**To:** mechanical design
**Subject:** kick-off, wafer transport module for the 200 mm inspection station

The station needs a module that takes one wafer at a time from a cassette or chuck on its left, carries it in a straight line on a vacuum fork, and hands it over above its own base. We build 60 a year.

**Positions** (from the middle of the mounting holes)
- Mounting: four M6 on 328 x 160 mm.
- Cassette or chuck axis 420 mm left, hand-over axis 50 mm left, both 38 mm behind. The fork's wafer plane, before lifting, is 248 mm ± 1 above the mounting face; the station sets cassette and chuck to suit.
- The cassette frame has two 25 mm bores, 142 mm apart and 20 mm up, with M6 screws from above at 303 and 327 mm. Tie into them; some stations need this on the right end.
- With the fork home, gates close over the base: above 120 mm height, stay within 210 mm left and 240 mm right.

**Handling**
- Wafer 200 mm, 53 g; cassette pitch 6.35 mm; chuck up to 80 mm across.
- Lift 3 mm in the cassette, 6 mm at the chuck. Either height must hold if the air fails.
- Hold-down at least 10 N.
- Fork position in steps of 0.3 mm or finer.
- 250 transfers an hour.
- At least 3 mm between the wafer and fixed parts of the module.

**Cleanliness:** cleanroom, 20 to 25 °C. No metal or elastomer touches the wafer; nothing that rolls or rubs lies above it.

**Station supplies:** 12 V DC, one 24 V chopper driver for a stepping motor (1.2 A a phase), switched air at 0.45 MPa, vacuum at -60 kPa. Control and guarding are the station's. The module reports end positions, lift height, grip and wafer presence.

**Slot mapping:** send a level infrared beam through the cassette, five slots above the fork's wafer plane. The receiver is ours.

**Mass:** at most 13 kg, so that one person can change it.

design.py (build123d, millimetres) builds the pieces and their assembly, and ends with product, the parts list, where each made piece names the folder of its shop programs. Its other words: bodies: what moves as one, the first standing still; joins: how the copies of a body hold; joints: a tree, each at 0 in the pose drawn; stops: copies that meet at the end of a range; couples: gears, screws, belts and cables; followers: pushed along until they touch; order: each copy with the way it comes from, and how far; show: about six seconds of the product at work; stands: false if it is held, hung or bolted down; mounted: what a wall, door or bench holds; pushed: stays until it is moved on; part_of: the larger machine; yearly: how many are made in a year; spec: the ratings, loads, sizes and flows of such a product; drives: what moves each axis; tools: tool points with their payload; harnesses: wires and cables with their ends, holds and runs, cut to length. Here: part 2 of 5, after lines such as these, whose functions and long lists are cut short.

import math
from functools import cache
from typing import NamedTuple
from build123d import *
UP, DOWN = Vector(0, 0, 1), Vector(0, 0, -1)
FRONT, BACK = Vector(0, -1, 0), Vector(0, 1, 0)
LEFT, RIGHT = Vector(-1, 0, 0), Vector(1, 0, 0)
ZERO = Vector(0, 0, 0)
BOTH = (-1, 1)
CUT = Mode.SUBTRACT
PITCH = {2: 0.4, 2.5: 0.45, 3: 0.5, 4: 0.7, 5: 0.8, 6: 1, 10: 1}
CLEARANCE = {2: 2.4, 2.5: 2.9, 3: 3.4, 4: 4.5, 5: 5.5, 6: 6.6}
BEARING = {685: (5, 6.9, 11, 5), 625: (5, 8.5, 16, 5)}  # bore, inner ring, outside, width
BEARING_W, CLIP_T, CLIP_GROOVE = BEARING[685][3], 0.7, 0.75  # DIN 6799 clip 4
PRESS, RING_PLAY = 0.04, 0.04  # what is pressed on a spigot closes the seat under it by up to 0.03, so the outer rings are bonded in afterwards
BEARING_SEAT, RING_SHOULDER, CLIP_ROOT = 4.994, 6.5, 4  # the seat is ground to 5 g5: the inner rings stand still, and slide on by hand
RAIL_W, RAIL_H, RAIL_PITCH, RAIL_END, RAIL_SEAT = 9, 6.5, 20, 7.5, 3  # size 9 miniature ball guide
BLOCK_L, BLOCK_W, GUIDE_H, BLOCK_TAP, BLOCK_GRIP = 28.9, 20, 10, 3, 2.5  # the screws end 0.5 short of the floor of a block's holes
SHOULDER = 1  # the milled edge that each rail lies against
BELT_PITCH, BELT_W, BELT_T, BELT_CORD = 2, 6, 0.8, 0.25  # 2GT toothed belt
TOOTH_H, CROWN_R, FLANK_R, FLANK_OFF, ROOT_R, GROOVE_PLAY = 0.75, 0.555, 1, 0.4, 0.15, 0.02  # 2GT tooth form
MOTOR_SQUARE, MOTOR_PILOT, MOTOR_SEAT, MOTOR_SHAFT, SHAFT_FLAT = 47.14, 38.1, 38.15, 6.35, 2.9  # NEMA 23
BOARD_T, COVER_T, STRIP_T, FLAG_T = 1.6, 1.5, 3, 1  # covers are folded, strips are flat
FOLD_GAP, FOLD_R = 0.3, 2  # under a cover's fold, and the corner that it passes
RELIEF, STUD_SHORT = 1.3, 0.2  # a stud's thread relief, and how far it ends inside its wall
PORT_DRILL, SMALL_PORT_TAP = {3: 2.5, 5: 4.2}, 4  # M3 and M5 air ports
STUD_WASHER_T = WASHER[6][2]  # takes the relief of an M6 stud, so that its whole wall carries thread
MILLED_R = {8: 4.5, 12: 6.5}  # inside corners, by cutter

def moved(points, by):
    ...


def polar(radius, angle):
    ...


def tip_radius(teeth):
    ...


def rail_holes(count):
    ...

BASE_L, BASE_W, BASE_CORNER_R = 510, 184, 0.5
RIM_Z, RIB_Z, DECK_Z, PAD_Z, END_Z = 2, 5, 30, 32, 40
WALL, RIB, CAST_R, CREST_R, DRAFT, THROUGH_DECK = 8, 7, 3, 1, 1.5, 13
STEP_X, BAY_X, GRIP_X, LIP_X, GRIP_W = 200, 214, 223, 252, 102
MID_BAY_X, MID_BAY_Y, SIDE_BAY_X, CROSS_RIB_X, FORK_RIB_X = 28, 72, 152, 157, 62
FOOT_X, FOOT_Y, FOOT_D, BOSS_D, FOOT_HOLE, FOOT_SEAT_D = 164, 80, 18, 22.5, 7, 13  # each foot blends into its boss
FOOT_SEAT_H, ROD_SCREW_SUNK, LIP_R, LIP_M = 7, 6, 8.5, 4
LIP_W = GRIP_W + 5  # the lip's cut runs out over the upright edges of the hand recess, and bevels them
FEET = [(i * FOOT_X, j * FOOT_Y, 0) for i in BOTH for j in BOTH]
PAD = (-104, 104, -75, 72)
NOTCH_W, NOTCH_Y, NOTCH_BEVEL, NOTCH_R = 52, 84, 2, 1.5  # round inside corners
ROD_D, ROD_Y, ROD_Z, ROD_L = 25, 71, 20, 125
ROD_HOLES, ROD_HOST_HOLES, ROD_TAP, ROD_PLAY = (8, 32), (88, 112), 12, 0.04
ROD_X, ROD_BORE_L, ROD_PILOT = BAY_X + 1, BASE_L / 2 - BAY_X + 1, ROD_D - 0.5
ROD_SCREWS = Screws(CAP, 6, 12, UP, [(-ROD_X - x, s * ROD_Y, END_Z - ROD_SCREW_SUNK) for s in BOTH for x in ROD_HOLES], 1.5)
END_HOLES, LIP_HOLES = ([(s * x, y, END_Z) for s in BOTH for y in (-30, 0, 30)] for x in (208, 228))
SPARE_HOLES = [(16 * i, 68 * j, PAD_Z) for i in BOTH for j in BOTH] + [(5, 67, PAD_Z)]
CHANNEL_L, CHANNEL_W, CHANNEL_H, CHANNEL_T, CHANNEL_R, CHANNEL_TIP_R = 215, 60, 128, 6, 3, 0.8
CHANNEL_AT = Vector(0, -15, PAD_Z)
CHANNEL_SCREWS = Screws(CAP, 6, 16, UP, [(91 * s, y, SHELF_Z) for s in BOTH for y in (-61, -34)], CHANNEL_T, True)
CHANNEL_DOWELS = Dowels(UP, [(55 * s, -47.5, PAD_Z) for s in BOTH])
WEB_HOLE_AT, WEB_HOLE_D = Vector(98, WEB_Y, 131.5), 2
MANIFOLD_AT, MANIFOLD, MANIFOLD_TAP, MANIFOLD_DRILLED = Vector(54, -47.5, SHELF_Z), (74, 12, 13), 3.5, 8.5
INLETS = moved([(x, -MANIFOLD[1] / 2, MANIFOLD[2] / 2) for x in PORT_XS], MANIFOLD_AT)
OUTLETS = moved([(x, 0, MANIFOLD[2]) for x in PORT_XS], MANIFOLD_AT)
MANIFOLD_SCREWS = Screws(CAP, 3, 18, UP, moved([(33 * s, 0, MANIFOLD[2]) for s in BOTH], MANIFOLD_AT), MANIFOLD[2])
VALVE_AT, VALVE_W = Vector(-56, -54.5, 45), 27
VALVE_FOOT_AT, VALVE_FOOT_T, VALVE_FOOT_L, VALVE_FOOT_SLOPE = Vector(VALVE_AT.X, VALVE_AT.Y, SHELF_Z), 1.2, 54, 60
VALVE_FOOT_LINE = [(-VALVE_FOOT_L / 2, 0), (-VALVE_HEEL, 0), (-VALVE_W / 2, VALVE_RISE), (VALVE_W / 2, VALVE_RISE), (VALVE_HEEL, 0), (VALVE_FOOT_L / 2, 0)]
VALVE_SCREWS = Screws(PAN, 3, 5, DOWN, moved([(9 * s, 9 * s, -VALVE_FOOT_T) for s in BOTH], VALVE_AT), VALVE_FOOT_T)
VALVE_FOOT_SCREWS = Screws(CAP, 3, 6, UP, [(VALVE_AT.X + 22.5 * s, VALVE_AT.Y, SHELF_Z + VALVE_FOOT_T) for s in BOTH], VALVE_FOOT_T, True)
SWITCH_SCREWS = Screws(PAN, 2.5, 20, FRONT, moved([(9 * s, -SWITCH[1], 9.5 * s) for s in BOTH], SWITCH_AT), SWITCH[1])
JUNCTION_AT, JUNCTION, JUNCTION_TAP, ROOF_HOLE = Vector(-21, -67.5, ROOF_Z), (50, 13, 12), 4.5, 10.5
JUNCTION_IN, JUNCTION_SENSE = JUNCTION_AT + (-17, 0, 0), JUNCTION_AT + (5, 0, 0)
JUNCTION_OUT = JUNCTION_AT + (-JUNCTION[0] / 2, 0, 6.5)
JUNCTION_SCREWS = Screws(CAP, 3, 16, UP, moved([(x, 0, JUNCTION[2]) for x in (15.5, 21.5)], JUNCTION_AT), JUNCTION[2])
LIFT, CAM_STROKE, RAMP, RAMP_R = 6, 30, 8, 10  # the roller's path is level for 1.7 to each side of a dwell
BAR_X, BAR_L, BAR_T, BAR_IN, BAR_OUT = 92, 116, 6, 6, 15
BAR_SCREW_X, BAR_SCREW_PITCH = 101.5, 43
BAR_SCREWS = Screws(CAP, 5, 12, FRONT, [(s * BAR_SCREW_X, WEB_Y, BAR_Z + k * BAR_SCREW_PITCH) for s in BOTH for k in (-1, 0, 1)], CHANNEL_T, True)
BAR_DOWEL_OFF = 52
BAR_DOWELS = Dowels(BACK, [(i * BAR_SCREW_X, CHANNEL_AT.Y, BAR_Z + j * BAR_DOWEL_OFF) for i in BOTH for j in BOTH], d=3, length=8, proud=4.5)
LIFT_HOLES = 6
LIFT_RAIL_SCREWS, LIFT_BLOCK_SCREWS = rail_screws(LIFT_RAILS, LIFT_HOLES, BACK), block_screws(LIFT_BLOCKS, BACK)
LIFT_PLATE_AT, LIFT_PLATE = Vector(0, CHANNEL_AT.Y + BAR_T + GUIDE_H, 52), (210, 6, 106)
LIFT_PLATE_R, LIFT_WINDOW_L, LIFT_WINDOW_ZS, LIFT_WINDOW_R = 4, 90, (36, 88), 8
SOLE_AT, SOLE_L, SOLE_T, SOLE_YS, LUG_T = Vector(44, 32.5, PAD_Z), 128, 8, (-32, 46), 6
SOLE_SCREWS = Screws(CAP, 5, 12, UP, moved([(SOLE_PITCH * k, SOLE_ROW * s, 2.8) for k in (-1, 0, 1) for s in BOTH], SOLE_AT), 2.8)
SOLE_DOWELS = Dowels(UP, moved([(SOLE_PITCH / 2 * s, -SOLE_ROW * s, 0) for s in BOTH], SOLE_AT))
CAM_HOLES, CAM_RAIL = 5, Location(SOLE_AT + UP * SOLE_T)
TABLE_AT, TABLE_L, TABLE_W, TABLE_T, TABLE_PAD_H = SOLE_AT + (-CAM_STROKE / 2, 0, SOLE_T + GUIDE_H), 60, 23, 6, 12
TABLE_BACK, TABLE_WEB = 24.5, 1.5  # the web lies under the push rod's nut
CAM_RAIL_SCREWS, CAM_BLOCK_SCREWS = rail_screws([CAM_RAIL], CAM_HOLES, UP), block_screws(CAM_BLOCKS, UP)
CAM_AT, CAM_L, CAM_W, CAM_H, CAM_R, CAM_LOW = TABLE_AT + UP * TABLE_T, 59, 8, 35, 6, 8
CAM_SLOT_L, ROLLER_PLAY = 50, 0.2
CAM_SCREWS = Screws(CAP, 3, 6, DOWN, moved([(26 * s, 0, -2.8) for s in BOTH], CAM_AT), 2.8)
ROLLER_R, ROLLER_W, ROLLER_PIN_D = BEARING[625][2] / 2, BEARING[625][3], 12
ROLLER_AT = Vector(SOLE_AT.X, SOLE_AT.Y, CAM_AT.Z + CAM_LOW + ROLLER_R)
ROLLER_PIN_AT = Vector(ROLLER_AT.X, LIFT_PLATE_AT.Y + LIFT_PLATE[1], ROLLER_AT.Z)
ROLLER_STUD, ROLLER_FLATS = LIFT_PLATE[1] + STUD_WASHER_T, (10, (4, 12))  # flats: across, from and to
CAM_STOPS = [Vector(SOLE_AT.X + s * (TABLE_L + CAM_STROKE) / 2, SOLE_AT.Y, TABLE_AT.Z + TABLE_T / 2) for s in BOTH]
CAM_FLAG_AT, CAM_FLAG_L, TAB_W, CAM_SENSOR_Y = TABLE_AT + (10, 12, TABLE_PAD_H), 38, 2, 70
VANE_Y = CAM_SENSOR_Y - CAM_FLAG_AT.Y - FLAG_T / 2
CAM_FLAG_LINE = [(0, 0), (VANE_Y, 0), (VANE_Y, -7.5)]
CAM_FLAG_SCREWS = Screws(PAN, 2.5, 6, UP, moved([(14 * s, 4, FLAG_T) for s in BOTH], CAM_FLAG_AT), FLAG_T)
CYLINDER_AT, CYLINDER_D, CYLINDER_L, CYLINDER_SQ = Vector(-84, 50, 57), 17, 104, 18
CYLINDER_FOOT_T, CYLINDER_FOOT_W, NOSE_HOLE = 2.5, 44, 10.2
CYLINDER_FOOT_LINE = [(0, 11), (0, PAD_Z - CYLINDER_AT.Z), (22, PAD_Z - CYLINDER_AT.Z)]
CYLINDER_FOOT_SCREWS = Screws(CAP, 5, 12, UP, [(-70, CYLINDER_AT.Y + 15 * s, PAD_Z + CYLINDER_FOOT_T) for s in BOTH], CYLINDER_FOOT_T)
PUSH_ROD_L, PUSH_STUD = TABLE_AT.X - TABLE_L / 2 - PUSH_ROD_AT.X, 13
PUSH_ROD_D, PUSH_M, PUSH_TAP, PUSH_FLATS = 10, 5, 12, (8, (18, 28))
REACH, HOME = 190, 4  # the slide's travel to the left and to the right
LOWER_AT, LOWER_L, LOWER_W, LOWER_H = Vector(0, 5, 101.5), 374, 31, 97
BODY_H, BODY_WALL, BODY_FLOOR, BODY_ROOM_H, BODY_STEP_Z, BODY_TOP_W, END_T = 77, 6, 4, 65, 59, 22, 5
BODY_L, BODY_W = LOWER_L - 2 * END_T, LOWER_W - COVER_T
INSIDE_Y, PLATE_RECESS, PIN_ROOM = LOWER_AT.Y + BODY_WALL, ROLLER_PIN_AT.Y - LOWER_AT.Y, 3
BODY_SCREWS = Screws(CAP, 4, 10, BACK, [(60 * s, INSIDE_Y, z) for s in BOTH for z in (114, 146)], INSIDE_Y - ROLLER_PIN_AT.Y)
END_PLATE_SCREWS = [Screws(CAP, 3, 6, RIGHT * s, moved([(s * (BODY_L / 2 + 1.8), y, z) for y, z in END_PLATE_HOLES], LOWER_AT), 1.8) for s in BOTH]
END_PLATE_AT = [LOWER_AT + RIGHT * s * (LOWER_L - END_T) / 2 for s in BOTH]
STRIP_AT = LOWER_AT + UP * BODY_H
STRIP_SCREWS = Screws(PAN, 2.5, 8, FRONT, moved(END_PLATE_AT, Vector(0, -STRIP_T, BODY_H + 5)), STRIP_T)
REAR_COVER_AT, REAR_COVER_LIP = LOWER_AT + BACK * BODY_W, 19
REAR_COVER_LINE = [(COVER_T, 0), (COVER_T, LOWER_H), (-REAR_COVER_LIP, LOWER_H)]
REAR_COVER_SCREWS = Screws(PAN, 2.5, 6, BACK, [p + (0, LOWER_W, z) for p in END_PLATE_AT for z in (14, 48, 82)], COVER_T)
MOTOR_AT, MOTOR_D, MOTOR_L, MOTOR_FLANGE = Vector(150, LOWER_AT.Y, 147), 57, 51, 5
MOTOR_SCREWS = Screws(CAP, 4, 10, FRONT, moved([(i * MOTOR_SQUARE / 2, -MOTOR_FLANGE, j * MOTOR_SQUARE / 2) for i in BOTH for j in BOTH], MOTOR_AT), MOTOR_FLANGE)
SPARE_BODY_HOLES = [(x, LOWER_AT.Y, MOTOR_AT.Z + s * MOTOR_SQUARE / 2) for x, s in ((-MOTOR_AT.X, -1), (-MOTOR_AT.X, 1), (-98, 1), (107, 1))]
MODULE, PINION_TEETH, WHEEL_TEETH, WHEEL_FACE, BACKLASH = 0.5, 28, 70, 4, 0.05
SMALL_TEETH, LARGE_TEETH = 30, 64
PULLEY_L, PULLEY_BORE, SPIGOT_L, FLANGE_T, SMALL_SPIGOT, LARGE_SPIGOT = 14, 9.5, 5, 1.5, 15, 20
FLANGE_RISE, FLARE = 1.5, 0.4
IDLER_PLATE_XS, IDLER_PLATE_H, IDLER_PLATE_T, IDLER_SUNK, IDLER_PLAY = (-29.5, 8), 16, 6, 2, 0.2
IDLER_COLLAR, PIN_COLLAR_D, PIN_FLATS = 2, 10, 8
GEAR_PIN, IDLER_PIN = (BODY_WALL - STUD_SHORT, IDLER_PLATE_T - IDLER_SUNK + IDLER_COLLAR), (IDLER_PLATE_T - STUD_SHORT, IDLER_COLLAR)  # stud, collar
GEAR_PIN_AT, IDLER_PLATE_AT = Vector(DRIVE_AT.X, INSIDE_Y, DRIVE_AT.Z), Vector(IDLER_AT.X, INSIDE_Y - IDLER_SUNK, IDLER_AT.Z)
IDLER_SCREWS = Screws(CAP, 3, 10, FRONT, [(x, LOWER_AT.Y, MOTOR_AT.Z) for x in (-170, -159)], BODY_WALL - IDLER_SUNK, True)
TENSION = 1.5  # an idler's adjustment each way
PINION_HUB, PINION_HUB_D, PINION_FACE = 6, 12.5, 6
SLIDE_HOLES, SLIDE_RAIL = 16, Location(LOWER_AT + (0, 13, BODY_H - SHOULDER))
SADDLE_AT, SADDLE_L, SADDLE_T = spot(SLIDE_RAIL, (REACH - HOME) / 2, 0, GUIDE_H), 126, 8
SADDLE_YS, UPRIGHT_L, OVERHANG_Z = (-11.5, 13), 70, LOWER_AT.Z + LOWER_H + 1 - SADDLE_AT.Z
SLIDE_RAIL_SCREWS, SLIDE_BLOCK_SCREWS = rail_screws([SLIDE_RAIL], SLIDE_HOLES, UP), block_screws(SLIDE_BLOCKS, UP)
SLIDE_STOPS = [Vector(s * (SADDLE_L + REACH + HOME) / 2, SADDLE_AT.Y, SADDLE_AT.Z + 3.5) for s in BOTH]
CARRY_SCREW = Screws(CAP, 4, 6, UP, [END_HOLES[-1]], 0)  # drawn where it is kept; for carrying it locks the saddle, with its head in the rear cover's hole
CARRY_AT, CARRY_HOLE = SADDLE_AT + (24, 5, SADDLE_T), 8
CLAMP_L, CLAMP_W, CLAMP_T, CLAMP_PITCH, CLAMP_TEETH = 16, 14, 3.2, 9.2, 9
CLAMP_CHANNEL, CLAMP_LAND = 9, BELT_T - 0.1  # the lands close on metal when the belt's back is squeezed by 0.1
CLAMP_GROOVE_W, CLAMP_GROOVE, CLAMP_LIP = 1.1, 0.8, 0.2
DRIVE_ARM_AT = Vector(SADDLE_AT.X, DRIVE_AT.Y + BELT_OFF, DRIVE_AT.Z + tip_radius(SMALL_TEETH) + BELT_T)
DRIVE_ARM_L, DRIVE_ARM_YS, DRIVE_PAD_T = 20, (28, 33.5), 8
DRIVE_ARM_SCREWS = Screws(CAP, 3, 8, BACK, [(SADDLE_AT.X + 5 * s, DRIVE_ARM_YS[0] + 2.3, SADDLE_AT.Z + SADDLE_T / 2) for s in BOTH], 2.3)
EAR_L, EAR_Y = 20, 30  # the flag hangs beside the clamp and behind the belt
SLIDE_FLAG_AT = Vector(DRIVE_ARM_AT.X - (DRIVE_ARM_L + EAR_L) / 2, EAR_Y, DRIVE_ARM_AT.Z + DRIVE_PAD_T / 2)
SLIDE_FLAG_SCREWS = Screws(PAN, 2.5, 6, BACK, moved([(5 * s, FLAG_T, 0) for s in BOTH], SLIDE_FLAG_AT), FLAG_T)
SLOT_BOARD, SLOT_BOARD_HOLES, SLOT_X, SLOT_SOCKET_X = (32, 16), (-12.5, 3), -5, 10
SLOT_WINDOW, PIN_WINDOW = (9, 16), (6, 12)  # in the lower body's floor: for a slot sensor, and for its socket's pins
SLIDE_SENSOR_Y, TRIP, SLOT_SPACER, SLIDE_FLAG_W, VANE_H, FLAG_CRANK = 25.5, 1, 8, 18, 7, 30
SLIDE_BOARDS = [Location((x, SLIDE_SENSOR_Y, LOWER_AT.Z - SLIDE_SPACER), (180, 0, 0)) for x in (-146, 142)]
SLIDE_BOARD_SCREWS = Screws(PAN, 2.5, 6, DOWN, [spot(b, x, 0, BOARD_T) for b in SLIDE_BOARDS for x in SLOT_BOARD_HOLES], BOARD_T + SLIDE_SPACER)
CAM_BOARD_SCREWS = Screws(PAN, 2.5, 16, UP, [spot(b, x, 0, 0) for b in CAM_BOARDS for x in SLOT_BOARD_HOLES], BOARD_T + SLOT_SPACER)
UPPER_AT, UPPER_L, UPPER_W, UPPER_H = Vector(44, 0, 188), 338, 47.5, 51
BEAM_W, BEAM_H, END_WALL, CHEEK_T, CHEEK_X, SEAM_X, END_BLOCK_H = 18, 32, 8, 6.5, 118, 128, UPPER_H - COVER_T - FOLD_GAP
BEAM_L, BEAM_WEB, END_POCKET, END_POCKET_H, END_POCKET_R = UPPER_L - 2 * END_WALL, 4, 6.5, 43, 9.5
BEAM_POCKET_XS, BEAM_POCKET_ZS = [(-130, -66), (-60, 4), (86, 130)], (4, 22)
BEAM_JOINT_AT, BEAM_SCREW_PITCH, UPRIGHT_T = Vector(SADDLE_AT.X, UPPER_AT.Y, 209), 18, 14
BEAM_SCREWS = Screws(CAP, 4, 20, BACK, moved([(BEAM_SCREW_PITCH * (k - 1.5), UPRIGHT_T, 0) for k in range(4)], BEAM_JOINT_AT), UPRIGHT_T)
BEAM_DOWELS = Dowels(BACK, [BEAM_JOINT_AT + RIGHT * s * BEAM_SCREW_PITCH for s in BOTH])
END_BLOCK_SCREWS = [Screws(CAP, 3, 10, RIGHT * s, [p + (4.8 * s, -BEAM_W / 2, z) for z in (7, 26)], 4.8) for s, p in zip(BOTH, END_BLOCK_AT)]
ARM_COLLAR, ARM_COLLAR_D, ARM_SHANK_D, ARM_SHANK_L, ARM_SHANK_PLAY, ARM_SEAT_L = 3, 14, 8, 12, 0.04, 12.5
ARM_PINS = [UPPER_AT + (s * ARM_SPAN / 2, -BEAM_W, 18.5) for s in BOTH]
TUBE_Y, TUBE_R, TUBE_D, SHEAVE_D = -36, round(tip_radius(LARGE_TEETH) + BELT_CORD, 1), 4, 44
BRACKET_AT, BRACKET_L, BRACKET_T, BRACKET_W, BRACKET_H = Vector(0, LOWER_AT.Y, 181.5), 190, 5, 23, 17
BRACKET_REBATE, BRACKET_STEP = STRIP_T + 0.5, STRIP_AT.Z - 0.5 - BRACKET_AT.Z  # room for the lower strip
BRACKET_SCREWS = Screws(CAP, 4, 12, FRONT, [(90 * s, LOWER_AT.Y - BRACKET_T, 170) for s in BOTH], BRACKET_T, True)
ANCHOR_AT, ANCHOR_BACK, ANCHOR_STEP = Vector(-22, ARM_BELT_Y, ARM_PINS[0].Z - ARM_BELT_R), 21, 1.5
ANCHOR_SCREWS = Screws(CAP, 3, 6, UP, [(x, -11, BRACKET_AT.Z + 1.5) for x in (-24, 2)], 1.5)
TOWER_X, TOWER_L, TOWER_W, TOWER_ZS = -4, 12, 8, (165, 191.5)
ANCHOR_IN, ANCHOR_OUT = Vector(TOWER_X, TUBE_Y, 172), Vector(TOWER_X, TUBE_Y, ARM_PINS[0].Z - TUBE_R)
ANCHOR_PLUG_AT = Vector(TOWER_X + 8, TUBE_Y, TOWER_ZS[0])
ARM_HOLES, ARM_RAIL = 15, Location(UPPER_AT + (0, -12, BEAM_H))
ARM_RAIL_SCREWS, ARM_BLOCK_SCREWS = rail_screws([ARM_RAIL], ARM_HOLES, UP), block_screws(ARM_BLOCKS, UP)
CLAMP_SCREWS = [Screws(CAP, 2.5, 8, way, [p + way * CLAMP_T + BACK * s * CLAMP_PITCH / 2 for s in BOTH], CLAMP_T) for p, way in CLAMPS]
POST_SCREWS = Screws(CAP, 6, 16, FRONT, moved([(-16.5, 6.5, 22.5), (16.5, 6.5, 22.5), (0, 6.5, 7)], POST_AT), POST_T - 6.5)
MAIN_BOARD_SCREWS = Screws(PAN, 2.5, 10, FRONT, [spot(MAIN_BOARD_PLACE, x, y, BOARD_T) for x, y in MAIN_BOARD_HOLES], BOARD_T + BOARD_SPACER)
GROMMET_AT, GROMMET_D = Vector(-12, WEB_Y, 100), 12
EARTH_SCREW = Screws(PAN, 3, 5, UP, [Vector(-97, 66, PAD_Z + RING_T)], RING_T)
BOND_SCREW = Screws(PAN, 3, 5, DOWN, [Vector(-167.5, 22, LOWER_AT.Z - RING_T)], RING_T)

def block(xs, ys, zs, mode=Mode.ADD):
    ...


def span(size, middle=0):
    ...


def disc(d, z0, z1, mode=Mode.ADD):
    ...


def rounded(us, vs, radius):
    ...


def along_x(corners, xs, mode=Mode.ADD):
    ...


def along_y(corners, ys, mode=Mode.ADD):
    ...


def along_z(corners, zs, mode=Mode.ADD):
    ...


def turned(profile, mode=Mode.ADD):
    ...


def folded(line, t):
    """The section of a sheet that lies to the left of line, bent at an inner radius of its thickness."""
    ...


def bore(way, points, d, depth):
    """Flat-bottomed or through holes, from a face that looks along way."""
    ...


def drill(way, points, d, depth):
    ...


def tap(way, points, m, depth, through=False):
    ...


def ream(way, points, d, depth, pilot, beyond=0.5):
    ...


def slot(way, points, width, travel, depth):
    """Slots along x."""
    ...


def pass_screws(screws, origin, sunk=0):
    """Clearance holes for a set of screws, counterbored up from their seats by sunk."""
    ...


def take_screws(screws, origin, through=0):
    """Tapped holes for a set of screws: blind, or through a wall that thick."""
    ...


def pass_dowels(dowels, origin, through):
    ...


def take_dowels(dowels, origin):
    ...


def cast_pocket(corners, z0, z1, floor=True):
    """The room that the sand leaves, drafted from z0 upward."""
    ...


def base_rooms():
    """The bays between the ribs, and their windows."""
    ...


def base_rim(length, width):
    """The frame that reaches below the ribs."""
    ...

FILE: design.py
def base_casting(stock=0):
    """Deck, raised ends, pad, ribs with rounded crests, rim, hand recesses and feet; stock lies on the faces that are milled, with room for their draft."""
    half_l, lean = BASE_L / 2 + 2 * stock, math.tan(math.radians(DRAFT))
    end = [(half_l, RIB_Z), (half_l, END_Z + stock), (STEP_X + lean * (END_Z + stock - DECK_Z), END_Z + stock), (STEP_X, DECK_Z, CAST_R)]
    boss_h = DECK_Z - WALL + 1
    with BuildPart() as foot:
        turned([(0, -stock), (FOOT_D / 2 - lean * stock, -stock), (FOOT_D / 2 + lean * RIM_Z, RIM_Z, RIM_Z), (BOSS_D / 2, RIM_Z), (BOSS_D / 2 + lean * boss_h, boss_h), (0, boss_h)])
    with BuildPart() as casting:
        along_y(end + [(-x, *rest) for x, *rest in reversed(end)], span(BASE_W + 4 * stock))
        add(cast_pocket(rounded(PAD[:2], PAD[2:], CAST_R + 1), DECK_Z, PAD_Z + stock, False))
        fillet(casting.faces().filter_by(Axis.Z).sort_by(Axis.Z)[1].inner_wires()[0].edges(), PAD_Z - DECK_Z)
        for room in base_rooms():
            add(room, mode=CUT)
        fillet([edge for mouth in casting.faces().sort_by(Axis.Z)[0].inner_wires() for edge in mouth.edges()], CREST_R)
        add(base_rim(2 * half_l, BASE_W + 4 * stock))
        for i in BOTH:
            add(cast_pocket(rounded((i * GRIP_X, i * (BASE_L / 2 + 15)), span(GRIP_W), CAST_R + 1), RIM_Z, DECK_Z), mode=CUT)
        with Locations(*FEET):
            add(foot.part)
    return casting.part


def make_base():
    half_l, half_w, half_notch = BASE_L / 2, BASE_W / 2, NOTCH_W / 2
    with BuildPart() as base:
        add(base_casting())
        upright = base.edges().filter_by(Axis.Z).group_by(Axis.Y)
        fillet(upright[0] + upright[-1], BASE_CORNER_R)
        for i in BOTH:
            along_z(rounded((i * LIP_X, i * (half_l + 20)), span(LIP_W), LIP_R), (0, END_Z), CUT)
            notch = [(half_notch, i * NOTCH_Y, NOTCH_R), (half_notch, i * (half_w - NOTCH_BEVEL)), (half_notch + NOTCH_BEVEL, i * half_w)]
            along_z(notch + [(-x, *rest) for x, *rest in reversed(notch)], (0, END_Z), CUT)
            ream(RIGHT * i, [(i * half_l, j * ROD_Y, ROD_Z) for j in BOTH], ROD_D, ROD_BORE_L, ROD_PILOT, beyond=0)
            pass_screws(ROD_SCREWS._replace(seats=[(i * x, y, z) for x, y, z in ROD_SCREWS.seats], grip=4), ZERO, ROD_SCREW_SUNK)
        bore(DOWN, FEET, FOOT_HOLE, DECK_Z)
        bore(UP, moved(FEET, UP * DECK_Z), FOOT_SEAT_D, FOOT_SEAT_H)
        tap(UP, END_HOLES, 4, 8)
        tap(UP, LIP_HOLES + SPARE_HOLES, LIP_M, THROUGH_DECK, True)
        for screws in (CHANNEL_SCREWS, SOLE_SCREWS, CYLINDER_FOOT_SCREWS):
            take_screws(screws, ZERO, THROUGH_DECK)
        for dowels in (CHANNEL_DOWELS, SOLE_DOWELS):
            take_dowels(dowels, ZERO)
        take_screws(EARTH_SCREW, ZERO)
        take_screws(POST_SCREWS._replace(seats=POST_SCREWS.seats[:2]), ZERO)
        take_screws(POST_SCREWS._replace(seats=POST_SCREWS.seats[2:]), ZERO, NOTCH_Y - MID_BAY_Y + 1)
    return base.part


def rod_profile():
    r = (ROD_D - ROD_PLAY) / 2
    return [(0, 0), (r - 1, 0), (r, 1), (r, ROD_L - 2), (r - 2, ROD_L), (0, ROD_L)]


def make_rod():
    with BuildPart() as rod:
        turned(rod_profile())
        tap(BACK, [(0, ROD_D / 2, z) for z in ROD_HOLES + ROD_HOST_HOLES], ROD_SCREWS.m, ROD_TAP)
    return rod.part


# ================================================================ channel and pneumatics
def channel_section(stock=0):
    """Stock lies under the foot and behind the web, which are milled square to each other."""
    w, h, t, tip = CHANNEL_W, CHANNEL_H, CHANNEL_T, CHANNEL_TIP_R
    return [(stock, -stock), (stock, h), (-w, h, tip), (-w, h - t, tip), (-t, h - t, CHANNEL_R), (-t, t, CHANNEL_R), (-w, t, tip), (-w, -stock)]


def make_channel():
    with BuildPart() as channel:
        along_x(channel_section(), span(CHANNEL_L))
        for screws in (CHANNEL_SCREWS, BAR_SCREWS):
            pass_screws(screws, CHANNEL_AT)
        for screws in (MANIFOLD_SCREWS, VALVE_FOOT_SCREWS, SWITCH_SCREWS, JUNCTION_SCREWS, MAIN_BOARD_SCREWS):
            take_screws(screws, CHANNEL_AT, CHANNEL_T)
        bore(UP, moved([JUNCTION_IN, JUNCTION_SENSE], -CHANNEL_AT), ROOF_HOLE, CHANNEL_T)
        bore(FRONT, [GROMMET_AT - CHANNEL_AT], GROMMET_D, CHANNEL_T)
        bore(FRONT, [WEB_HOLE_AT - CHANNEL_AT], WEB_HOLE_D, CHANNEL_T)
        pass_dowels(CHANNEL_DOWELS, CHANNEL_AT, CHANNEL_T)
        take_dowels(BAR_DOWELS, CHANNEL_AT)
    return channel.part


def make_manifold():
    length, width, height = MANIFOLD
    with BuildPart() as manifold:
        block(span(length), span(width), (0, height))
        for way, ports in ((FRONT, INLETS), (UP, OUTLETS)):  # M5 ports
            tap(way, moved(ports, -MANIFOLD_AT), 5, MANIFOLD_TAP, True)
            drill(way, moved(ports, -MANIFOLD_AT), PORT_DRILL[5], MANIFOLD_DRILLED)
        pass_screws(MANIFOLD_SCREWS, MANIFOLD_AT)
    return manifold.part


def make_junction_block():
    length, width, height = JUNCTION
    with BuildPart() as junction:
        block(span(length), span(width), (0, height))
        tap(LEFT, [JUNCTION_OUT - JUNCTION_AT], 5, JUNCTION_TAP)  # M5 ports
        tap(DOWN, moved([JUNCTION_IN, JUNCTION_SENSE], -JUNCTION_AT), 5, JUNCTION_TAP)
        drill(LEFT, [JUNCTION_OUT - JUNCTION_AT], PORT_DRILL[5], JUNCTION_SENSE.X - JUNCTION_OUT.X - 1)
        pass_screws(JUNCTION_SCREWS, JUNCTION_AT)
    return junction.part


def make_valve_foot():
    with BuildPart() as foot:
        along_y(folded(VALVE_FOOT_LINE, VALVE_FOOT_T), span(VALVE_W))
        pass_screws(VALVE_SCREWS, VALVE_FOOT_AT)
        pass_screws(VALVE_FOOT_SCREWS, VALVE_FOOT_AT)
    return foot.part


# ================================================================ lift
def make_guide_bar():
    with BuildPart() as bar:
        along_x([(-BAR_IN, -BAR_T), (BAR_OUT, -BAR_T), (BAR_OUT, SHOULDER), (RAIL_W / 2, SHOULDER), (RAIL_W / 2, 0), (-BAR_IN, 0)], span(BAR_L))
        tap(UP, [(x, 0, 0) for x in rail_holes(LIFT_HOLES)], 3, BAR_T, True)
        tap(DOWN, [(k * BAR_SCREW_PITCH, BAR_SCREW_X - BAR_X, -BAR_T) for k in (-1, 0, 1)], 5, BAR_T + SHOULDER, True)
        bore(DOWN, [(s * BAR_DOWEL_OFF, BAR_SCREW_X - BAR_X, -BAR_T) for s in BOTH], BAR_DOWELS.free, BAR_T + SHOULDER)
    return bar.part


def make_lift_plate():
    length, t, height = LIFT_PLATE
    with BuildPart() as plate:
        along_y(rounded(span(length), (0, height), LIFT_PLATE_R), (0, t))
        along_y(rounded(span(LIFT_WINDOW_L), LIFT_WINDOW_ZS, LIFT_WINDOW_R), (0, t), CUT)
        pass_screws(LIFT_BLOCK_SCREWS, LIFT_PLATE_AT, t)
        take_screws(BODY_SCREWS, LIFT_PLATE_AT, t)
        tap(BACK, [ROLLER_PIN_AT - LIFT_PLATE_AT], 6, t, True)
    return plate.part


def pin_profile(collar_d, collar, journal, tip, stock):
    """Collar, a shoulder for the inner ring, a 5 mm bearing seat with its grinding stock, and the groove of a DIN 6799 clip 4."""
    clip, shoulder, seat, root = collar + journal, RING_SHOULDER / 2, BEARING_SEAT / 2 + stock, CLIP_ROOT / 2
    return [(collar_d / 2, 0), (collar_d / 2, collar - 0.5), (shoulder, collar - 0.5), (shoulder, collar), (seat, collar), (seat, clip),
            (root, clip), (root, clip + CLIP_GROOVE), (seat, clip + CLIP_GROOVE), (seat, clip + tip - 0.3), (seat - 0.3, clip + tip), (0, clip + tip)]


def stud_profile(m, length):
    """A threaded stud under z = 0, with its relief."""
    root = m / 2 - 0.7 * PITCH[m]
    return [(0, -length), (root, -length), (m / 2, m / 2 - root - length), (m / 2, -RELIEF), (root, -RELIEF), (root, 0)]


def spanner_flats(flats, zs):
    for s in BOTH:
        block(span(2 * flats), (s * flats / 2, s * flats), zs, CUT)


def roller_pin_profile(stock=0):
    return stud_profile(6, ROLLER_STUD) + pin_profile(ROLLER_PIN_D, ROLLER_AT.Y - ROLLER_PIN_AT.Y - STUD_WASHER_T - ROLLER_W / 2, ROLLER_W, 2, stock)


def make_roller_pin():
    with BuildPart() as pin:
        turned(roller_pin_profile())
        spanner_flats(*ROLLER_FLATS)
    return pin.part


def make_cam_sole():
    with BuildPart() as sole:
        block(span(SOLE_L), SOLE_YS, (0, SOLE_T))
        block(span(CAM_HOLES * RAIL_PITCH - 12), (-BLOCK_W / 2, -RAIL_W / 2), (SOLE_T, SOLE_T + SHOULDER))
        for s, stop in zip(BOTH, moved(CAM_STOPS, -SOLE_AT)):
            block((s * SOLE_L / 2, s * (SOLE_L / 2 - LUG_T)), span(RAIL_W), (SOLE_T, stop.Z + 5))
            tap(RIGHT * s, [(s * SOLE_L / 2, 0, stop.Z)], 4, LUG_T, True)
        pass_screws(SOLE_SCREWS, SOLE_AT, SOLE_T)
        pass_dowels(SOLE_DOWELS, SOLE_AT, SOLE_T)
        for screws in (CAM_RAIL_SCREWS, CAM_BOARD_SCREWS):
            take_screws(screws, SOLE_AT, SOLE_T)
    return sole.part


def make_cam_table():
    eye, flag = CYLINDER_AT - TABLE_AT, CAM_FLAG_AT - TABLE_AT
    gap = LUG_T - TABLE_L / 2, flag.X - CAM_FLAG_L / 2
    with BuildPart() as table:
        block(span(TABLE_L), span(TABLE_W), (0, TABLE_T))
        block((-TABLE_L / 2, TABLE_L / 2), (TABLE_W / 2, TABLE_BACK), (0, TABLE_PAD_H))
        block(gap, (TABLE_W / 2, TABLE_BACK), (TABLE_T, TABLE_PAD_H), CUT)
        along_z(rounded(gap, (TABLE_W / 2, TABLE_BACK + 3), 1.3), (TABLE_WEB, TABLE_T), CUT)
        bore(LEFT, [(-TABLE_L / 2, eye.Y, eye.Z)], PUSH_M + 1, LUG_T)
        pass_screws(CAM_BLOCK_SCREWS, TABLE_AT, TABLE_T)
        pass_screws(CAM_SCREWS, TABLE_AT, TABLE_T)
        take_screws(CAM_FLAG_SCREWS, TABLE_AT)
    return table.part


def cam_wall(off):
    """Three dwells and two ramps, from right to left, at off above the path of the roller's centre."""
    lead, low = off * math.tan(math.atan2(LIFT / 2, RAMP) / 2), CAM_LOW + ROLLER_R + off
    wall = []
    for k in range(2):
        foot = CAM_STROKE / 4 * (1 - 2 * k) + RAMP / 2 + lead
        wall += [(foot, low + k * LIFT / 2, RAMP_R - off), (foot - RAMP, low + (k + 1) * LIFT / 2, RAMP_R + off)]
    return [(CAM_SLOT_L / 2, low, MILLED_R[12]), *wall, (-CAM_SLOT_L / 2, low + LIFT, MILLED_R[12])]


def cam_slot():
    return cam_wall(-ROLLER_R) + cam_wall(ROLLER_R + ROLLER_PLAY)[::-1]


def lift_cam_blank(stock):
    """Stock is left on the sole until it is hardened; the hole starts the slot."""
    left, right = span(CAM_L)
    with BuildPart() as blank:
        along_y([(left, -stock), (right, -stock), (right, CAM_H, CAM_R), (left, CAM_H, CAM_R)], span(CAM_W))
        bore(FRONT, [(0, -CAM_W / 2, CAM_H / 2)], 6, CAM_W)
        take_screws(CAM_SCREWS._replace(grip=CAM_SCREWS.grip - stock), CAM_AT)
    return blank.part


def make_lift_cam():
    """The closed slot drives the lift both ways, and holds it when the unit is carried or turned over."""
    with BuildPart() as cam:
        add(lift_cam_blank(0))
        along_y(cam_slot(), span(CAM_W), CUT)
    return cam.part


def cam_flag_notches():
    """Two corners of each. The left sensor is cut on the low dwell, both on the middle one, the right on the high one, and neither on a ramp."""
    outer, inner = CAM_FLAG_L / 2 - TAB_W, (CAM_FLAG_L - CAM_STROKE) / 2
    return [((s * outer, VANE_Y - 3 * FLAG_T, FLAG_T), (s * inner, VANE_Y + FLAG_T, CAM_FLAG_LINE[-1][1])) for s in BOTH]


def make_cam_flag():
    with BuildPart() as flag:
        along_x(folded(CAM_FLAG_LINE, FLAG_T), span(CAM_FLAG_L))
        for notch in cam_flag_notches():
            block(*zip(*notch), CUT)
        pass_screws(CAM_FLAG_SCREWS, CAM_FLAG_AT)
    return flag.part


def make_cylinder_foot():
    with BuildPart() as foot:
        along_y(folded(CYLINDER_FOOT_LINE, CYLINDER_FOOT_T), span(CYLINDER_FOOT_W))
        bore(LEFT, [ZERO], NOSE_HOLE, CYLINDER_FOOT_T)
        pass_screws(CYLINDER_FOOT_SCREWS, CYLINDER_AT)
    return foot.part


def push_rod_profile():
    r, stud, end = PUSH_ROD_D / 2, PUSH_M / 2, PUSH_ROD_L + PUSH_STUD
    return [(0, 0), (r - 0.5, 0), (r, 0.5), (r, PUSH_ROD_L), (stud, PUSH_ROD_L), (stud, end - 0.6), (stud - 0.6, end), (0, end)]


def make_push_rod():
    with BuildPart() as rod:
        turned(push_rod_profile())
        tap(DOWN, [ZERO], PUSH_M, PUSH_TAP)
        spanner_flats(*PUSH_FLATS)
    return rod.part


# ================================================================ lower housing
def make_lower_body():
    seat, rail_y = BODY_H - SHOULDER, SLIDE_RAIL.position.Y - LOWER_AT.Y
    plate_top, idler = LIFT_PLATE_AT.Z + LIFT_PLATE[2] - LOWER_AT.Z, IDLER_PLATE_AT - LOWER_AT
    idler_way = [idler.X + x + s * TENSION for s, x in zip(BOTH, IDLER_PLATE_XS)]
    with BuildPart() as body:
        along_x([(0, 0), (BODY_W, 0), (BODY_W, BODY_STEP_Z), (BODY_TOP_W, BODY_STEP_Z), (BODY_TOP_W, seat),
                 (rail_y - RAIL_W / 2, seat), (rail_y - RAIL_W / 2, BODY_H), (0, BODY_H)], span(BODY_L))
        along_y(rounded(span(BODY_L - 2 * BODY_WALL), (BODY_FLOOR, BODY_ROOM_H), MILLED_R[12]), (BODY_WALL, BODY_W), CUT)
        along_y(rounded(span(LIFT_PLATE[0] + 1), (-10, plate_top), MILLED_R[8]), (0, PLATE_RECESS), CUT)
        along_y(rounded(idler_way, span(IDLER_PLATE_H + IDLER_PLAY, idler.Z), MILLED_R[8]), (idler.Y, BODY_WALL), CUT)
        pass_screws(BODY_SCREWS, LOWER_AT)
        bore(FRONT, [MOTOR_AT - LOWER_AT], MOTOR_SEAT, BODY_WALL)  # NEMA 23 seat
        take_screws(MOTOR_SCREWS, LOWER_AT)
        tap(FRONT, moved(SPARE_BODY_HOLES, -LOWER_AT), 4, BODY_WALL)
        tap(BACK, [GEAR_PIN_AT - LOWER_AT], 4, BODY_WALL, True)
        slot(FRONT, moved(IDLER_SCREWS.seats, -LOWER_AT), CLEARANCE[3], 2 * TENSION, BODY_WALL)
        for screws in (SLIDE_RAIL_SCREWS, BRACKET_SCREWS, *END_PLATE_SCREWS):
            take_screws(screws, LOWER_AT)
        for screws in (SLIDE_BOARD_SCREWS, BOND_SCREW):
            take_screws(screws, LOWER_AT, BODY_FLOOR)
        for x, y, _ in (board.position - LOWER_AT for board in SLIDE_BOARDS):
            for (length, width), off, depth in ((SLOT_WINDOW, SLOT_X, BODY_FLOOR), (PIN_WINDOW, SLOT_SOCKET_X, PIN_ROOM)):
                along_z(rounded(span(length, x + off), (y - width / 2, BODY_W + 3), 2), (0, depth), CUT)
    return body.part


def end_plate(side):
    origin, height = END_PLATE_AT[side], LOWER_H - COVER_T - FOLD_GAP
    stop = SLIDE_STOPS[side] - origin
    with BuildPart() as plate:
        along_x([(0, 0), (BODY_W, 0), (BODY_W, height, FOLD_R), (0, height)], span(END_T))
        pass_screws(END_PLATE_SCREWS[side], origin, END_T)
        take_screws(STRIP_SCREWS, origin)
        take_screws(REAR_COVER_SCREWS, origin)
        tap(RIGHT, [(END_T / 2, stop.Y, stop.Z)], 4, END_T, True)
    return plate.part


def make_left_end_plate():
    return end_plate(0)


def make_right_end_plate():
    return end_plate(1)


def flat_cover(length, height, screws, origin):
    with BuildPart() as cover:
        block(span(length), (-STRIP_T, 0), (0, height))
        pass_screws(screws, origin)
    return cover.part


def make_lower_strip():
    return flat_cover(LOWER_L, LOWER_H - BODY_H, STRIP_SCREWS, STRIP_AT)


def make_rear_cover():
    with BuildPart() as cover:
        along_x(folded(REAR_COVER_LINE, COVER_T), span(LOWER_L))
        pass_screws(REAR_COVER_SCREWS, REAR_COVER_AT)
        bore(DOWN, [CARRY_AT - REAR_COVER_AT], CARRY_HOLE, CARRY_SCREW.m)  # as high as the screw's head
    return cover.part


def tooth_gaps(teeth, z):
    """The gaps between involute teeth of 20 degrees; one tooth lies on +x."""
    pitch_r, pressure = MODULE * teeth / 2, math.radians(20)
    base_r, tip_r, root_r = pitch_r * math.cos(pressure), pitch_r + MODULE, pitch_r - 1.25 * MODULE

    def half(r):
        roll = math.acos(min(base_r / r, 1))
        return math.degrees((math.pi * MODULE / 2 - BACKLASH) / (2 * pitch_r) + math.tan(pressure) - pressure - math.tan(roll) + roll)

    with BuildSketch() as gap:
        with BuildLine():
            flanks = [ThreePointArc(*[polar(r, s * (180 / teeth - half(r))) for r in (root_r, pitch_r, tip_r + 0.1)]) for s in BOTH]
            for end in (0, 1):
                Line(flanks[0] @ end, flanks[1] @ end)
        make_face()
    with BuildSketch(Plane.XY.offset(z)) as sketch:
        with PolarLocations(0, teeth, 180 / teeth):
            add(gap.sketch)
    return sketch.sketch


def gear_radius(teeth):
    return MODULE * (teeth + 2) / 2


def pinion_profile():
    hole, hub, tip, length = MOTOR_SHAFT / 2, PINION_HUB_D / 2, gear_radius(PINION_TEETH), PINION_HUB + PINION_FACE
    return [(hole, 0), (hub - 0.3, 0), (hub, 0.3), (hub, PINION_HUB), (tip, PINION_HUB), (tip, length), (hole, length)]


def make_pinion():
    with BuildPart() as pinion:
        turned(pinion_profile())
        extrude(tooth_gaps(PINION_TEETH, PINION_HUB), PINION_FACE, dir=UP, mode=CUT)
        for way in (RIGHT, BACK):
            tap(way, [way * PINION_HUB_D / 2 + UP * PINION_HUB / 2], 3, 4, True)
    return pinion.part


def flange_radius(teeth):
    return round(tip_radius(teeth) + FLANGE_RISE)


def gear_wheel_profile():
    """Its flared boss is the drive pulley's second flange, and keeps the belt's edge off the teeth."""
    hole, tip, rim = SMALL_SPIGOT / 2, gear_radius(WHEEL_TEETH), flange_radius(SMALL_TEETH)
    return [(hole, 0), (tip, 0), (tip, WHEEL_FACE), (rim, WHEEL_FACE), (rim, SPIGOT_L - FLARE), (tip_radius(SMALL_TEETH), SPIGOT_L), (hole + 0.3, SPIGOT_L), (hole, SPIGOT_L - 0.3)]


def make_gear_wheel():
    with BuildPart() as wheel:
        turned(gear_wheel_profile())
        extrude(tooth_gaps(WHEEL_TEETH, 0), WHEEL_FACE, dir=UP, mode=CUT)
    return wheel.part


def pulley_profile(tip, spigot):
    """A rim between two spigots, and the seats of two 685 bearings."""
    *_, outside, width = BEARING[685]
    hub, seat, far, lead = (spigot + PRESS) / 2, (outside + RING_PLAY) / 2, PULLEY_L - FLANGE_T, 0.2
    inside = [(seat + lead, 0), (seat, lead), (seat, width), (PULLEY_BORE / 2, width)]
    return [inside[0], (hub - lead, 0), (hub, lead), (hub, SPIGOT_L), (tip, SPIGOT_L), (tip, far), (hub, far), (hub, PULLEY_L - lead), (hub - lead, PULLEY_L),
            *[(r, PULLEY_L - z) for r, z in inside], *inside[:0:-1]]


def pulley_section(teeth):
    """2GT grooves: a round floor, flanks that open outward, and rounded tips. One groove lies on +x."""
    tip, flank_r = tip_radius(teeth), FLANK_R + GROOVE_PLAY
    centres, crown = [Vector(tip, -s * FLANK_OFF) for s in BOTH], Vector(tip - TOOTH_H + CROWN_R, 0)
    knees = [centre + (crown - centre).normalized() * flank_r for centre in centres]
    lips = [(tip, s * (flank_r - FLANK_OFF)) for s in BOTH]
    with BuildSketch() as groove:
        with BuildLine():
            RadiusArc(lips[0], knees[0], flank_r)
            ThreePointArc(knees[0], (tip - TOOTH_H - GROOVE_PLAY, 0), knees[1])
            RadiusArc(knees[1], lips[1], flank_r)
            Line(*lips)
        make_face()
    with BuildSketch() as section:
        Circle(tip)
        with PolarLocations(0, teeth):
            add(groove.sketch, mode=CUT)
        fillet(section.vertices().group_by(SortBy.DISTANCE, tol_digits=3)[-1], ROOT_R)
    return section.sketch

def pulley(teeth, spigot):
    with BuildPart() as wheel:
        extrude(pulley_section(teeth), PULLEY_L, dir=UP)
        turned(pulley_profile(tip_radius(teeth) + 1, spigot), Mode.INTERSECT)
    return wheel.part


def make_slide_pulley():
    return pulley(SMALL_TEETH, SMALL_SPIGOT)


def make_arm_pulley():
    return pulley(LARGE_TEETH, LARGE_SPIGOT)


def flange_profile(teeth, spigot):
    hole, tip, rim = spigot / 2, tip_radius(teeth), flange_radius(teeth)
    return [(hole + 0.15, 0), (tip, 0), (rim, FLARE), (rim, FLANGE_T), (hole, FLANGE_T), (hole, 0.15)]


def flange(teeth, spigot):
    with BuildPart() as ring:
        turned(flange_profile(teeth, spigot))
    return ring.part


def make_slide_flange():
    return flange(SMALL_TEETH, SMALL_SPIGOT)


def make_arm_flange():
    return flange(LARGE_TEETH, LARGE_SPIGOT)


def sleeve(outside, inside, length):
    with BuildPart() as ring:
        disc(outside, 0, length)
        disc(inside, 0, length, CUT)
    return ring.part


def spacer_profile(length):
    """Slides on a pulley's pin and touches only the inner ring of a 685 bearing."""
    hole, outside = 2.55, 3.4
    return [(hole, 0), (outside, 0), (outside, length), (hole, length)]


def bearing_spacer_profile():
    """Stands between the inner rings of a pulley's bearings."""
    return spacer_profile(PULLEY_L - 2 * BEARING_W)


def make_bearing_spacer():
    with BuildPart() as spacer:
        turned(bearing_spacer_profile())
    return spacer.part


def stud_pin_profile(stud, collar, stock=0):
    return stud_profile(4, stud) + pin_profile(PIN_COLLAR_D, collar, PULLEY_L, 2, stock)


def stud_pin(stud, collar):
    with BuildPart() as pin:
        turned(stud_pin_profile(stud, collar))
        spanner_flats(PIN_FLATS, (0, collar))
    return pin.part


def make_gear_pin():
    return stud_pin(*GEAR_PIN)


def make_idler_pin():
    return stud_pin(*IDLER_PIN)


def make_idler_plate():
    with BuildPart() as plate:
        along_y(rounded(IDLER_PLATE_XS, span(IDLER_PLATE_H), MILLED_R[8]), (0, IDLER_PLATE_T))
        take_screws(IDLER_SCREWS, IDLER_PLATE_AT, IDLER_PLATE_T)
        tap(FRONT, [ZERO], 4, IDLER_PLATE_T, True)
    return plate.part


def make_saddle():
    (front, rear), beam_y, back = SADDLE_YS, UPPER_AT.Y - SADDLE_AT.Y, UPPER_AT.Y + UPRIGHT_T - SADDLE_AT.Y
    top = UPPER_AT.Z + BEAM_H - 2 - SADDLE_AT.Z
    with BuildPart() as saddle:
        block(span(SADDLE_L), SADDLE_YS, (0, SADDLE_T))
        along_x([(front, SADDLE_T), (back, SADDLE_T), (back, top), (beam_y, top), (beam_y, OVERHANG_Z), (front, OVERHANG_Z)], span(UPRIGHT_L))
        block(span(DRIVE_ARM_L + 0.1), (DRIVE_ARM_YS[0] - SADDLE_AT.Y, rear), (0, SADDLE_T), CUT)
        pass_screws(SLIDE_BLOCK_SCREWS, SADDLE_AT, SADDLE_T)
        pass_screws(BEAM_SCREWS, SADDLE_AT)
        pass_dowels(BEAM_DOWELS, SADDLE_AT, UPRIGHT_T)
        take_screws(DRIVE_ARM_SCREWS, SADDLE_AT)
        tap(UP, [CARRY_AT - SADDLE_AT], CARRY_SCREW.m, SADDLE_T, True)
    return saddle.part


def make_drive_arm():
    near, far, seat = (y - DRIVE_ARM_AT.Y for y in (*DRIVE_ARM_YS, EAR_Y))
    (left, right), top = span(DRIVE_ARM_L), SADDLE_AT.Z + SADDLE_T - DRIVE_ARM_AT.Z
    ear = left - EAR_L
    with BuildPart() as arm:
        along_y([(ear, 0), (right, 0), (right, top), (left, top), (left, DRIVE_PAD_T, MILLED_R[12]), (ear, DRIVE_PAD_T)], (-CLAMP_W / 2, far))
        block((ear, right), (-CLAMP_W / 2, near), (DRIVE_PAD_T, top), CUT)
        block((ear, left), (seat, far), (0, top), CUT)
        pass_screws(DRIVE_ARM_SCREWS, DRIVE_ARM_AT, 4)
        take_screws(CLAMP_SCREWS[0], DRIVE_ARM_AT)
        take_screws(SLIDE_FLAG_SCREWS, DRIVE_ARM_AT)
    return arm.part


def make_belt_clamp():
    """Stands on two lands beside the belt; the grooves' lips are bevelled for the roots of 2GT teeth."""
    with BuildPart() as groove:
        for width, depth, taper in ((CLAMP_GROOVE_W, CLAMP_GROOVE, 0), (CLAMP_GROOVE_W + 2 * CLAMP_LIP, CLAMP_LIP, 45)):
            with BuildSketch(Plane.XY.offset(CLAMP_LAND)):
                SlotCenterToCenter(BELT_W, width, rotation=90)
            extrude(amount=depth, taper=taper)
    with BuildPart() as clamp:
        block(span(CLAMP_L), span(CLAMP_W), (0, CLAMP_T))
        block(span(CLAMP_L), span(CLAMP_CHANNEL), (0, CLAMP_LAND), CUT)
        with GridLocations(BELT_PITCH, 0, CLAMP_TEETH, 1):
            add(groove.part, mode=CUT)
        bore(UP, [(0, s * CLAMP_PITCH / 2, CLAMP_T) for s in BOTH], 2.7, CLAMP_T)
    return clamp.part


def slide_flag_layout():
    """The line of the cranked stem and two corners of the vane, each end of which cuts its sensor just before the slide meets a stop."""
    left, right = (board.position.X + SLOT_X - SLIDE_FLAG_AT.X for board in SLIDE_BOARDS)
    vane_y, bottom = SLIDE_SENSOR_Y - SLIDE_FLAG_AT.Y - FLAG_T / 2, LOWER_AT.Z + BODY_FLOOR + 1 - SLIDE_FLAG_AT.Z
    knee = bottom + VANE_H + 3
    return ([(0, DRIVE_PAD_T / 2), (0, knee - vane_y / math.tan(math.radians(FLAG_CRANK))), (vane_y, knee), (vane_y, bottom)],
            [(left + REACH - TRIP, vane_y, bottom), (right - HOME + TRIP, vane_y + FLAG_T, bottom + VANE_H)])


def make_slide_flag():
    stem, vane = slide_flag_layout()
    with BuildPart() as flag:
        along_x(folded(stem, FLAG_T), span(SLIDE_FLAG_W))
        block(*zip(*vane))
        pass_screws(SLIDE_FLAG_SCREWS, SLIDE_FLAG_AT)
    return flag.part


# ================================================================ upper housing
def make_anchor_bracket():
    t, step = BRACKET_T, BRACKET_STEP
    with BuildPart() as bracket:
        along_x([(0, -BRACKET_H), (0, step), (-BRACKET_REBATE, step), (-BRACKET_REBATE, 0), (-BRACKET_W, 0), (-BRACKET_W, -t), (-t, -t), (-t, -BRACKET_H)], span(BRACKET_L))
        pass_screws(BRACKET_SCREWS, BRACKET_AT)
        take_screws(ANCHOR_SCREWS, BRACKET_AT, t)
    return bracket.part


def make_anchor_block():
    """Holds the arm belt's lower run, and leads the vacuum up to the tube beside it. A notch before the tower clears the upper barb and its spanner."""
    floor, tower_x, tube_y = BRACKET_AT.Z - ANCHOR_AT.Z, TOWER_X - ANCHOR_AT.X, TUBE_Y - ANCHOR_AT.Y
    front, right, ports = tube_y - TOWER_W / 2, tower_x + TOWER_L, moved([ANCHOR_IN, ANCHOR_OUT], -ANCHOR_AT)
    notch = [(x, tube_y + TOWER_W / 2 + MILLED_R[8], MILLED_R[8]) for x in (CLAMP_L / 2, tower_x)]
    with BuildPart() as anchor:
        along_z([(-CLAMP_L / 2, -CLAMP_W / 2), (CLAMP_L / 2, -CLAMP_W / 2), *notch, (tower_x, front), (right, front), (right, ANCHOR_BACK), (-CLAMP_L / 2, ANCHOR_BACK)], (floor, 0))
        block((CLAMP_L / 2, right), (front, ANCHOR_BACK), (-ANCHOR_STEP, 0), CUT)
        block((tower_x, right), span(TOWER_W, tube_y), [z - ANCHOR_AT.Z for z in TOWER_ZS])
        pass_screws(ANCHOR_SCREWS, ANCHOR_AT, 5)
        take_screws(CLAMP_SCREWS[1], ANCHOR_AT, -floor)
        tap(LEFT, ports, 3, SMALL_PORT_TAP, True)  # M3 ports
        drill(LEFT, ports, PORT_DRILL[3], ANCHOR_PLUG_AT.X + 1 - TOWER_X)
        tap(DOWN, [ANCHOR_PLUG_AT - ANCHOR_AT], 3, SMALL_PORT_TAP, True)  # shut by a set screw in thread sealant
        drill(DOWN, [ANCHOR_PLUG_AT - ANCHOR_AT], PORT_DRILL[3], ANCHOR_OUT.Z + 1.5 - TOWER_ZS[0])
    return anchor.part


def make_beam():
    edge = ARM_RAIL.position.Y + RAIL_W / 2
    left, right = moved(ARM_PINS, -UPPER_AT)
    with BuildPart() as beam:
        along_x([(0, 0), (0, BEAM_H + SHOULDER), (edge, BEAM_H + SHOULDER), (edge, BEAM_H), (-BEAM_W, BEAM_H), (-BEAM_W, 0)], span(BEAM_L))
        for xs in BEAM_POCKET_XS:
            along_y(rounded(xs, BEAM_POCKET_ZS, MILLED_R[8]), (-BEAM_W, -BEAM_WEB), CUT)
        bore(FRONT, [left], ARM_SHANK_D, ARM_SEAT_L)
        bore(FRONT, [left], CLEARANCE[4], BEAM_W)
        slot(FRONT, [right], ARM_SHANK_D, 2 * TENSION, ARM_SEAT_L)
        slot(FRONT, [right], CLEARANCE[4], 2 * TENSION, BEAM_W)
        for screws in (ARM_RAIL_SCREWS, BEAM_SCREWS, *END_BLOCK_SCREWS):
            take_screws(screws, UPPER_AT)
        take_dowels(BEAM_DOWELS, UPPER_AT)
    return beam.part
